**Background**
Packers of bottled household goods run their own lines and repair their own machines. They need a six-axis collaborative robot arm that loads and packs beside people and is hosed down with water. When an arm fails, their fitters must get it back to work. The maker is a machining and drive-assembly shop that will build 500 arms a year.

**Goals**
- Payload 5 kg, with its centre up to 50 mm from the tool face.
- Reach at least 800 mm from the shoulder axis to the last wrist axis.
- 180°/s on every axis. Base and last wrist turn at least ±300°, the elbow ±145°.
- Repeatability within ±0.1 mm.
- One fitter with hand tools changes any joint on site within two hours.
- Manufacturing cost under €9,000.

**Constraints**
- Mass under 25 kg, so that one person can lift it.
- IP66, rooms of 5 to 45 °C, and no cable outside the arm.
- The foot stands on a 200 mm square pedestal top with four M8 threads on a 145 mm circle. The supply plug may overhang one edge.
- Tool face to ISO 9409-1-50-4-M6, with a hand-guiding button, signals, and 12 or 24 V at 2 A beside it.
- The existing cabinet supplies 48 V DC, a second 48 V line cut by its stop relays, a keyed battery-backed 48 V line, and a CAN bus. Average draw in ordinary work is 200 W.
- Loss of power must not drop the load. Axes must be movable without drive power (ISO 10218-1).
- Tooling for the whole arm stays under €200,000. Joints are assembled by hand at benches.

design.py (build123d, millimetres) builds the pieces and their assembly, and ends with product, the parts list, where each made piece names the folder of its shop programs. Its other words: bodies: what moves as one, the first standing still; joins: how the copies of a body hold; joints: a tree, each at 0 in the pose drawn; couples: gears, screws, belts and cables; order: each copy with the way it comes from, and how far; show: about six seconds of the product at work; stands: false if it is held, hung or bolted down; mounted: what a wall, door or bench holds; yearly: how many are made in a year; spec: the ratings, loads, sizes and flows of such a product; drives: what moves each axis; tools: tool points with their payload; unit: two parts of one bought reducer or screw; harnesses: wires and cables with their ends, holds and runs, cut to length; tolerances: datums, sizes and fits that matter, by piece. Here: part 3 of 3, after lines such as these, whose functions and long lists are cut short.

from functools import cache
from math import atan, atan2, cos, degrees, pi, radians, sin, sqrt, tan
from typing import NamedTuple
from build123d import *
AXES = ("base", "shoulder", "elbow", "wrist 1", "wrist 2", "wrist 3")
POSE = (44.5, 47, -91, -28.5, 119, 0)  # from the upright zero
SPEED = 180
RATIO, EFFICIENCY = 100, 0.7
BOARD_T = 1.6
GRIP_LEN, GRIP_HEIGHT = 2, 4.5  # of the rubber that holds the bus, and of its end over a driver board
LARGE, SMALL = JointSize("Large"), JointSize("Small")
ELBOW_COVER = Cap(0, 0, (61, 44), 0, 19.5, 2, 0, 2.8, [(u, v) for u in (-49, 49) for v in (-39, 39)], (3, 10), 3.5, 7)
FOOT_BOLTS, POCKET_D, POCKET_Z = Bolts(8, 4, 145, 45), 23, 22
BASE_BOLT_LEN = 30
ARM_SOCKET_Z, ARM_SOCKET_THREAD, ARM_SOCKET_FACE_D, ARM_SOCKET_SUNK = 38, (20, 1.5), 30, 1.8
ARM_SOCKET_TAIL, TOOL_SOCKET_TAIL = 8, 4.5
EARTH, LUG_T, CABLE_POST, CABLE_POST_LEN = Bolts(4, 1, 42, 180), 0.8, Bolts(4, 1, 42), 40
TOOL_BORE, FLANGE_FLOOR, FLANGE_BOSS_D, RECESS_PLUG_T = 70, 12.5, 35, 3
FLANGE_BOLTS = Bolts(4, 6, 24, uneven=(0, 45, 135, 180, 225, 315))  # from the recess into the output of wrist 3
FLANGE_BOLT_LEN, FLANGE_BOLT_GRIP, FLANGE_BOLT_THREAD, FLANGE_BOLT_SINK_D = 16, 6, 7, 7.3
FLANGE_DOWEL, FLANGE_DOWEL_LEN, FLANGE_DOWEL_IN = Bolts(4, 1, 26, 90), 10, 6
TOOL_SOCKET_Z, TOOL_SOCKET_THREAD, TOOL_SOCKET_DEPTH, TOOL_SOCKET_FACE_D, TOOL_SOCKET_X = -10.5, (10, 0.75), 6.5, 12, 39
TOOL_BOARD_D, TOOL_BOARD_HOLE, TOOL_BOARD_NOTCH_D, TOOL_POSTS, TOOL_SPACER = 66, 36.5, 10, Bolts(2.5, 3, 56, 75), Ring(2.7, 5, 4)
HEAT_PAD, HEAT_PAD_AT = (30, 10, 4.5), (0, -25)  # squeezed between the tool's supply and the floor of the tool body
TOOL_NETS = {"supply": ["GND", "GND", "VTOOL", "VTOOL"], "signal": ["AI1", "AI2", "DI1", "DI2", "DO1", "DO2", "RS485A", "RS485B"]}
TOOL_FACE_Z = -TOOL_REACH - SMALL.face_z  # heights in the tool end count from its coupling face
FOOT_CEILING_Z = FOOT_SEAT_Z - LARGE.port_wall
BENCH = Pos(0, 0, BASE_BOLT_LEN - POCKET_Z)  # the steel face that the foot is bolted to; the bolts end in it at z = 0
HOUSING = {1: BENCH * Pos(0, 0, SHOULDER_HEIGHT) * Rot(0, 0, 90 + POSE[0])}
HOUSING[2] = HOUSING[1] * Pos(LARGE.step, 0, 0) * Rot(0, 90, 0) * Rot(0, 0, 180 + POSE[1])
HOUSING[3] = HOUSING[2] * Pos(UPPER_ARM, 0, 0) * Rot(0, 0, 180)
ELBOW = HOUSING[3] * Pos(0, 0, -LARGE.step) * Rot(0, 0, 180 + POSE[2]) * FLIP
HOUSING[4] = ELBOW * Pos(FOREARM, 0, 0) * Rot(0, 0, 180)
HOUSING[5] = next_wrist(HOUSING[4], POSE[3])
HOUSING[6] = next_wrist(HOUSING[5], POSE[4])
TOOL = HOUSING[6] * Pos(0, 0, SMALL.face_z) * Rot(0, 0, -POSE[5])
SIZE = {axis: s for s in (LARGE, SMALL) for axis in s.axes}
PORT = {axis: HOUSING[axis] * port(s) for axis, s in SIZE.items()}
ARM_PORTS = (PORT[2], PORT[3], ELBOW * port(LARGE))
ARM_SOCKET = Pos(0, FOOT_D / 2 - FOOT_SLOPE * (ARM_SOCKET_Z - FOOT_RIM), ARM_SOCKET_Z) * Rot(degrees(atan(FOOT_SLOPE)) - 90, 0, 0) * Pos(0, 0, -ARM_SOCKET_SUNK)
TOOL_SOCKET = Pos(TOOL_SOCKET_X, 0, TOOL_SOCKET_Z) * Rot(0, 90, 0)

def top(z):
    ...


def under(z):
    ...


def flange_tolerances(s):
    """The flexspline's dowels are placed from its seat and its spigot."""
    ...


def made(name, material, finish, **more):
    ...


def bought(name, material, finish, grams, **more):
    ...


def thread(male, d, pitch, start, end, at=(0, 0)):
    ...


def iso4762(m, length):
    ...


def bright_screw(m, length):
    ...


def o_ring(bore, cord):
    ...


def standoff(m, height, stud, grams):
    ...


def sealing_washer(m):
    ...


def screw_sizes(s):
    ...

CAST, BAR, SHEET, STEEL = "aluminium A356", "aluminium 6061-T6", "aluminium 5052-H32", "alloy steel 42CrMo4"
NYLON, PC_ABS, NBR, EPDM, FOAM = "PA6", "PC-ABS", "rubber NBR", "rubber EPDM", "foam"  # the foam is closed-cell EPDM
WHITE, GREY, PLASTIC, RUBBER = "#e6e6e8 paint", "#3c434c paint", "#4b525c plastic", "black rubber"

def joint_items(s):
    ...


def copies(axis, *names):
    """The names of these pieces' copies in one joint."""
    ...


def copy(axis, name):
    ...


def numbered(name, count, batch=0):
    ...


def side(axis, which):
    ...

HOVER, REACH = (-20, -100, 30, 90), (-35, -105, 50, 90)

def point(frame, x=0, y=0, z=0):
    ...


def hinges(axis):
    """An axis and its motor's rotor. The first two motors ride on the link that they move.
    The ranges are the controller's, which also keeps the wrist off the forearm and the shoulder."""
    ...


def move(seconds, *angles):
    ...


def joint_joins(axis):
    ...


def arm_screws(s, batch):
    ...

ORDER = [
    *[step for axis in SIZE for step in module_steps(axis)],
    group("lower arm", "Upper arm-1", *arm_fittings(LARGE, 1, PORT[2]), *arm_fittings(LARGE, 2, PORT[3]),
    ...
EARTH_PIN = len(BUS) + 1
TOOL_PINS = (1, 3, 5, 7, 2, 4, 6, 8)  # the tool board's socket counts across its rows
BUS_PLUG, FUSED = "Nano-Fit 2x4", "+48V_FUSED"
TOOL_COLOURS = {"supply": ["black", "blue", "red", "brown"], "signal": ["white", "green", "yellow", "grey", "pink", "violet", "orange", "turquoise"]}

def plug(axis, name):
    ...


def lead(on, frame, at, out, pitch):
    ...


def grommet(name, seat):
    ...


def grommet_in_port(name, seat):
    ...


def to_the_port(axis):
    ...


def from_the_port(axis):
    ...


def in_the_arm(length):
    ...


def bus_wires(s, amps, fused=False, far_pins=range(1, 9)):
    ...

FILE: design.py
def joint_bus(name, axis, amps, route, end, far_pins=range(1, 9), onward=(), **holds):
    """From a driver board down its joint's axis, and on along a route. On the bench a rod draws the crimped wires up the open tube as one bundle;
    then they get the board's plug, and the two slit grommets."""
    s, frame = SIZE[axis], HOUSING[axis] * top(SIZE[axis].driver_z + BOARD_T)
    loop = [point(frame, *at) for at in s.size([(-16, 8, 4), (-7, 1, 8)], [(-17, 9, 4.5), (-7, 0, 8.5)])]
    return {"name": name, "after": copy(axis, "board screw"), "ends": {"a": {**plug(axis, "tube"), "fitted_in_place": True}, "b": end},
            "holds": {"board": grommet(copy(axis, "board grommet"), frame * under(GRIP_HEIGHT - GRIP_LEN / 2)),
                      "output": grommet(copy(axis, "tube grommet"), HOUSING[axis] * under(s.pilot_z - GRIP_LEN / 2)), **holds},
            "runs": [["a", 35, *loop, "board", s.size(143, 107), "output", *route], *onward], "wires": bus_wires(s, amps, s is SMALL, far_pins)}


def next_port(axis):
    return {**plug(axis, "port"), "after": copy(axis, "module screw")}


def joint_leads(axis):
    """They stay inside the module's diameter, so that it passes the housing's ledge wired."""
    s, after = SIZE[axis], copy(axis, "board screw")
    window, coil = (HOUSING[axis] * Rot(0, 0, s.lead_angles[name]) for name in ("motor", "brake"))
    motor = lead(copy(axis, "windings"), window, (s.stator.d / 2 - s.stator_rim, 0, s.wall_z - 2.5), (1, 0, 1), s.size(2.2, 1.3))
    brake = lead(copy(axis, "brake body"), coil, (s.brake.d / 2, 0, s.brake_z + 0.7 * s.brake.width), (1, 0, 0), 1)
    return [{"name": f"Motor {axis}", "after": after, "ends": {"a": motor, "b": {**plug(axis, "motor"), "fitted_in_place": s is SMALL}},
             "runs": [["a", s.size(45.5, 40), point(window, s.size(40.5, 27.5), 0, s.encoder_z), "b"]],
             "wires": [[net, f"a.{pin}", f"b.{pin}", f"AWG{s.size(16, 22)} PTFE flex {colour}", s.amps] for pin, (net, colour) in enumerate(zip("UVW", ("black", "white", "red")), 1)]},
            {"name": f"Brake {axis}", "after": after, "ends": {"a": brake, "b": plug(axis, "brake")}, "runs": [["a", s.size(27, 26), point(coil, s.size(40, 27.5), 0, s.driver_z), "b"]],
             "wires": [[net, f"a.{pin}", f"b.{pin}", "AWG26 PTFE flex yellow", round(s.brake_watts / 48, 2)] for pin, net in enumerate(("COIL", "BRAKE"), 1)]}]


def tool_leads(name, ref, y, amps):
    """The socket comes with both plugs on; they go through its hole ahead of it."""
    return {"name": f"Tool {name} leads", "after": "Tool socket-1", "runs": [["a", 18, "b"]],
            "ends": {"a": lead("Tool socket-1", TOOL * TOOL_SOCKET, (1, y, -TOOL_SOCKET_TAIL), (0, 0, -1), 0.4), "b": {"board": "Tool board-1", "ref": ref}},
            "wires": [[net, f"a.{pin}", f"b.{pin}", f"AWG28 PTFE {colour}", amps] for pin, (net, colour) in enumerate(zip(TOOL_NETS[name], TOOL_COLOURS[name]), 1)]}


SOCKET_BACK = BENCH * ARM_SOCKET * top(-ARM_SOCKET_TAIL) * Rot(0, 0, 90)
FOOT_PLUGS = {"on": "Cable post-1", "by": BUS_PLUG, "at": point(BENCH, CABLE_POST.pcd / 2 + 8.5, 0, FOOT_CEILING_Z - CABLE_POST_LEN + 8), "row": [0, 0, 1]}
HARNESSES = [
    {"name": "Socket leads", "after": "Earth screw-1", "runs": [["a", 80, "b"]], "wires": bus_wires(LARGE, 8.5),
     "ends": {"a": lead("Arm socket-1", SOCKET_BACK, (2, 0, 0), (0, 0, -1), 1.5), "b": {**FOOT_PLUGS, "out": [0, 1, 0], "mates": "Base bus.b"}}},
    joint_bus("Base bus", 1, 8.5, [80, point(BENCH, 10, -22, 42), "b"], {**FOOT_PLUGS, "out": [0, -1, 0], "mates": "Socket leads.b", "after": "Earth screw-1"}),
    joint_bus("Shoulder bus", 2, 7, [68, *from_the_port(1), "b"], next_port(1)),
    {"name": "Upper arm bus", "after": arm_screws(LARGE, 1)[1][0], "ends": {"a": next_port(2), "b": next_port(3)}, "wires": bus_wires(LARGE, 5.5),
     "holds": {"low": grommet_in_port("Large grommet-1", PORT[2]), "high": grommet_in_port("Large grommet-2", PORT[3])},
     "runs": [["a", 72, *to_the_port(2), "low"], in_the_arm(315), ["high", 72, *from_the_port(3), "b"]]},
    joint_bus("Forearm bus", 3, 3.8, [105, point(ELBOW, 12, 0, -14), "low"], next_port(4), onward=[in_the_arm(295), ["high", 52, *from_the_port(4), "b"]],
              low=grommet_in_port("Large grommet-3", ARM_PORTS[2]), high=grommet_in_port("Small grommet-1", PORT[4])),
    joint_bus("Wrist 1 bus", 4, 2.9, [42, *from_the_port(5), "b"], next_port(5)),
    joint_bus("Wrist 2 bus", 5, 2, [42, *from_the_port(6), "b"], next_port(6)),
    joint_bus("Tool bus", 6, 1.1, [31, point(TOOL, 0, -8, -13), point(TOOL, 0, -16, -13), "b"], {"board": "Tool board-1", "ref": "J1", "after": "Tool board screw-1"}, TOOL_PINS),
    *[harness for axis in SIZE for harness in joint_leads(axis)],
    {"name": "Earth", "after": "Earth screw-1", "runs": [["a", 90, "b"]], "wires": [["PE", f"a.{EARTH_PIN}", "b.1", "AWG16 green-yellow"]],
     "ends": {"a": lead("Arm socket-1", SOCKET_BACK, (-5, 0, 0), (0, 0, -1), 3),
              "b": {"on": "Earth screw-1", "by": "ring M4", "at": point(BENCH, *EARTH.spots[0], FOOT_CEILING_Z), "out": [0, 1, 0], "row": [0, 0, -1]}}},
    tool_leads("supply", "J2", 2, 1), tool_leads("signal", "J3", -1.5, 0.3)]

product = {
    "name": "Six-axis collaborative robot arm, 5 kg",
    "yearly": 500,
    "pieces": {
        **{name: made(name, material, finish) for name, material, finish in (
            ("Foot", CAST, WHITE), ("Foot gasket", FOAM, RUBBER), ("Foot plate", SHEET, "aluminium"), ("Upper arm", CAST, GREY), ("Forearm", CAST, GREY),
            ("Elbow bend", CAST, WHITE), ("Elbow cover", PC_ABS, PLASTIC), ("Elbow gasket", FOAM, RUBBER), ("Elbow plate", SHEET, "aluminium"),
            ("Large band", EPDM, RUBBER), ("Small band", EPDM, RUBBER), ("Teach button", NBR, "#4b525c rubber"), ("Tool board", "FR4", "green"),
            ("Tool body", BAR, WHITE), ("Tool flange", BAR, "aluminium"), ("Recess plug", NBR, "#8a8f92 rubber"))},
        "Foot plate screw": iso4762(3, 8), "Base bolt": bright_screw(FOOT_BOLTS.m, BASE_BOLT_LEN), "Earth screw": iso4762(4, 6), "Cable post": standoff(CABLE_POST.m, CABLE_POST_LEN, 6, 19),
        "Elbow sealing washer": sealing_washer(ELBOW_COVER.screw[0]), "Elbow cover screw": bright_screw(*ELBOW_COVER.screw), "Tool board screw": iso4762(TOOL_POSTS.m, 10),
        "Tool flange screw": iso4762(FLANGE_BOLTS.m, FLANGE_BOLT_LEN), "Tool dowel": {"bought": f"ISO2338 {FLANGE_DOWEL.m}x{FLANGE_DOWEL_LEN}"},
        "Tool O-ring": o_ring(TOOL_BORE - 2 * SMALL.cord, SMALL.cord),
        "Arm socket": bought("sealed circular connector M23, 9 pins (8 + leading earth), panel, with leads, 150 V, 8 A a pin", "brass, nickel plated", "nickel", 45,
                             threads=[thread(True, *ARM_SOCKET_THREAD, 0, -ARM_SOCKET_TAIL)]),
        "Tool socket": bought("sealed circular connector M10, 12 pins, panel, with leads, 30 V, 1 A", "brass, nickel plated", "nickel", 5, threads=[thread(True, *TOOL_SOCKET_THREAD, 0, -TOOL_SOCKET_TAIL)]),
        "Teach switch": bought("side-push tactile switch EVQP7A, 3.5 x 2.9, travel 0.2, 2.2 N", "brass and nylon", "black plastic", 0.03),
        "Thermal pad": bought("soft insulating thermal pad {:g} x {:g} x {:g}, 5 W/mK, self-adhesive".format(*HEAT_PAD), "silicone", "grey rubber", 4.3),
        "Foot plate spacer": bought("spacer sleeve 3.1 x 4 x 1", "stainless steel 304", "steel", 0.04),
        "Tool board spacer": bought("spacer sleeve 2.7 x 5 x 4", "brass", "nickel", 0.5),
        **{f"{s.name} arm O-ring": o_ring(s.socket_d - 2 * s.cord, s.cord) for s in (LARGE, SMALL)},
        **{f"{s.name} grommet": bought(f"slit membrane grommet for a hole of {s.pilot_d}", EPDM, RUBBER, s.size(4, 1.4)) for s in (LARGE, SMALL)},
        **{f"{s.name} arm dowel": joint_items(s)["dowel"].entry for s in (LARGE, SMALL)},
        **{f"{s.name} arm washer": joint_items(s)["coupling washer"].entry for s in (LARGE, SMALL)},
        **{f"{s.name} arm screw": iso4762(*screw_sizes(s)["arm screw"]) for s in (LARGE, SMALL)},
        **{f"{s.name} {name}": item.entry for s in (LARGE, SMALL) for name, item in joint_items(s).items()}},

    "bodies": {
        "foot": ["Foot-1", "Large band-1", *side(1, "output")],
        "shoulder link": [*side(1, "fixed"), "Large band-2", *side(2, "output")],
        "upper arm": [*side(2, "fixed"), "Upper arm-1", "Large band-4", "Large band-5", *numbered("Large arm screw", 16), *numbered("Large arm washer", 16), *numbered("Large arm dowel", 2),
                      *numbered("Large arm O-ring", 2), *numbered("Large grommet", 2), *side(3, "fixed")],
        "forearm": [*side(3, "output"), "Elbow bend-1", "Elbow cover-1", "Elbow gasket-1", "Elbow plate-1", *numbered("Elbow sealing washer", 4), *numbered("Elbow cover screw", 4),
                    "Large band-3", "Large band-6", "Forearm-1", *numbered("Large arm screw", 8, 2), "Large arm dowel-3", "Large arm O-ring-3", *numbered("Small arm screw", 8), "Small arm dowel-1",
                    *numbered("Large arm washer", 8, 2), *numbered("Small arm washer", 8), "Small arm O-ring-1", "Large grommet-3", "Small grommet-1", "Small band-4", *side(4, "fixed")],
        "wrist 1 link": [*side(4, "output"), "Small band-1", *side(5, "fixed")],
        "wrist 2 link": [*side(5, "output"), "Small band-2", *side(6, "fixed")],
        "tool end": [*side(6, "output"), "Small band-3", "Tool body-1", "Tool flange-1", "Tool O-ring-1", "Tool dowel-1", "Recess plug-1", "Teach button-1", "Tool socket-1", "Tool board-1",
                     "Teach switch-1", "Thermal pad-1", *numbered("Tool flange screw", FLANGE_BOLTS.count), *numbered("Tool board spacer", 3), *numbered("Tool board screw", 3)],
        **{f"{AXES[axis - 1]} rotor": side(axis, "rotor") for axis in SIZE}},
    "joins": [
        *[join for axis in SIZE for join in joint_joins(axis)],
        *[[f"Large band-{k + 1}", neck, "glue"] for k, neck in enumerate(("Foot-1", copy(1, "housing"), "Elbow bend-1", copy(2, "housing"), copy(3, "housing"), "Elbow bend-1"))],
        *[[f"Small band-{k + 1}", neck, "glue"] for k, neck in enumerate((copy(5, "housing"), copy(6, "housing"), "Tool body-1", copy(4, "housing")))],
        ["Large arm dowel-1", "Upper arm-1", "press"], ["Large arm dowel-2", "Upper arm-1", "press"], ["Large arm dowel-3", "Forearm-1", "press"],
        ["Small arm dowel-1", "Forearm-1", "press"], ["Elbow plate-1", "Elbow cover-1", "glue"], ["Teach button-1", "Tool body-1", "glue"],
        ["Large grommet-1", copy(2, "housing"), "press"], ["Large grommet-2", copy(3, "housing"), "press"], ["Large grommet-3", "Elbow bend-1", "press"],
        ["Small grommet-1", copy(4, "housing"), "press"], ["Recess plug-1", "Tool flange-1", "press"], ["Tool dowel-1", "Tool flange-1", "press"],
        ["Teach switch-1", "Tool board-1", "solder"], ["Thermal pad-1", "Tool board-1", "glue"]],
    "joints": [hinge for axis in SIZE for hinge in hinges(axis)],
    "couples": [{"follows": f"{name} rotor", "drive": name, "ratio": RATIO if axis <= 2 else -RATIO, "between": copies(axis, "wave generator", "flexspline"), "unit": True}
                for axis, name in enumerate(AXES, 1)],
    # Rated: the motor through its gear (126 and 17.5 N m), up to the gear's permissible average (140 and 14; its life is counted from 87 and 10 at 2000 rpm).
    # Peak: the gear's limit. At full stretch and load the shoulder takes 114 N m, and its brake holds 200.
    "drives": [{"joint": name, "by": copies(axis, "stator", "rotor"), "rated": SIZE[axis].rated, "peak": SIZE[axis].peak, "speed": SPEED, "brake": True}
               for axis, name in enumerate(AXES, 1)],
    "tools": [{"on": "Tool flange-1", "at": point(TOOL, z=TOOL_FACE_Z), "payload_kg": 5}],
    "tolerances": {f"{s.name} output flange": flange_tolerances(s) for s in (LARGE, SMALL)},
    "order": ORDER,
    "harnesses": HARNESSES,
    "show": [
        move(1.1, 20, *HOVER, -180), move(0.5, 20, *REACH, -180), move(0.5, 20, *HOVER, -180), move(1.3, 140, *HOVER, 50),
        move(0.8, 140, *REACH, 190), move(0.5, 140, *HOVER, 190), move(1.3, *POSE)],
    "stands": False,
    "mounted": ["Foot-1", *numbered("Base bolt", 4)],  # the bolts go down into the bench or stand
    "spec": {"grams": 22000, "volts": 48, "watts": 200, "ip": 66, "mates": [["Tool flange-1", "PCD 50"], ["Foot-1", "PCD 145"]]},
}
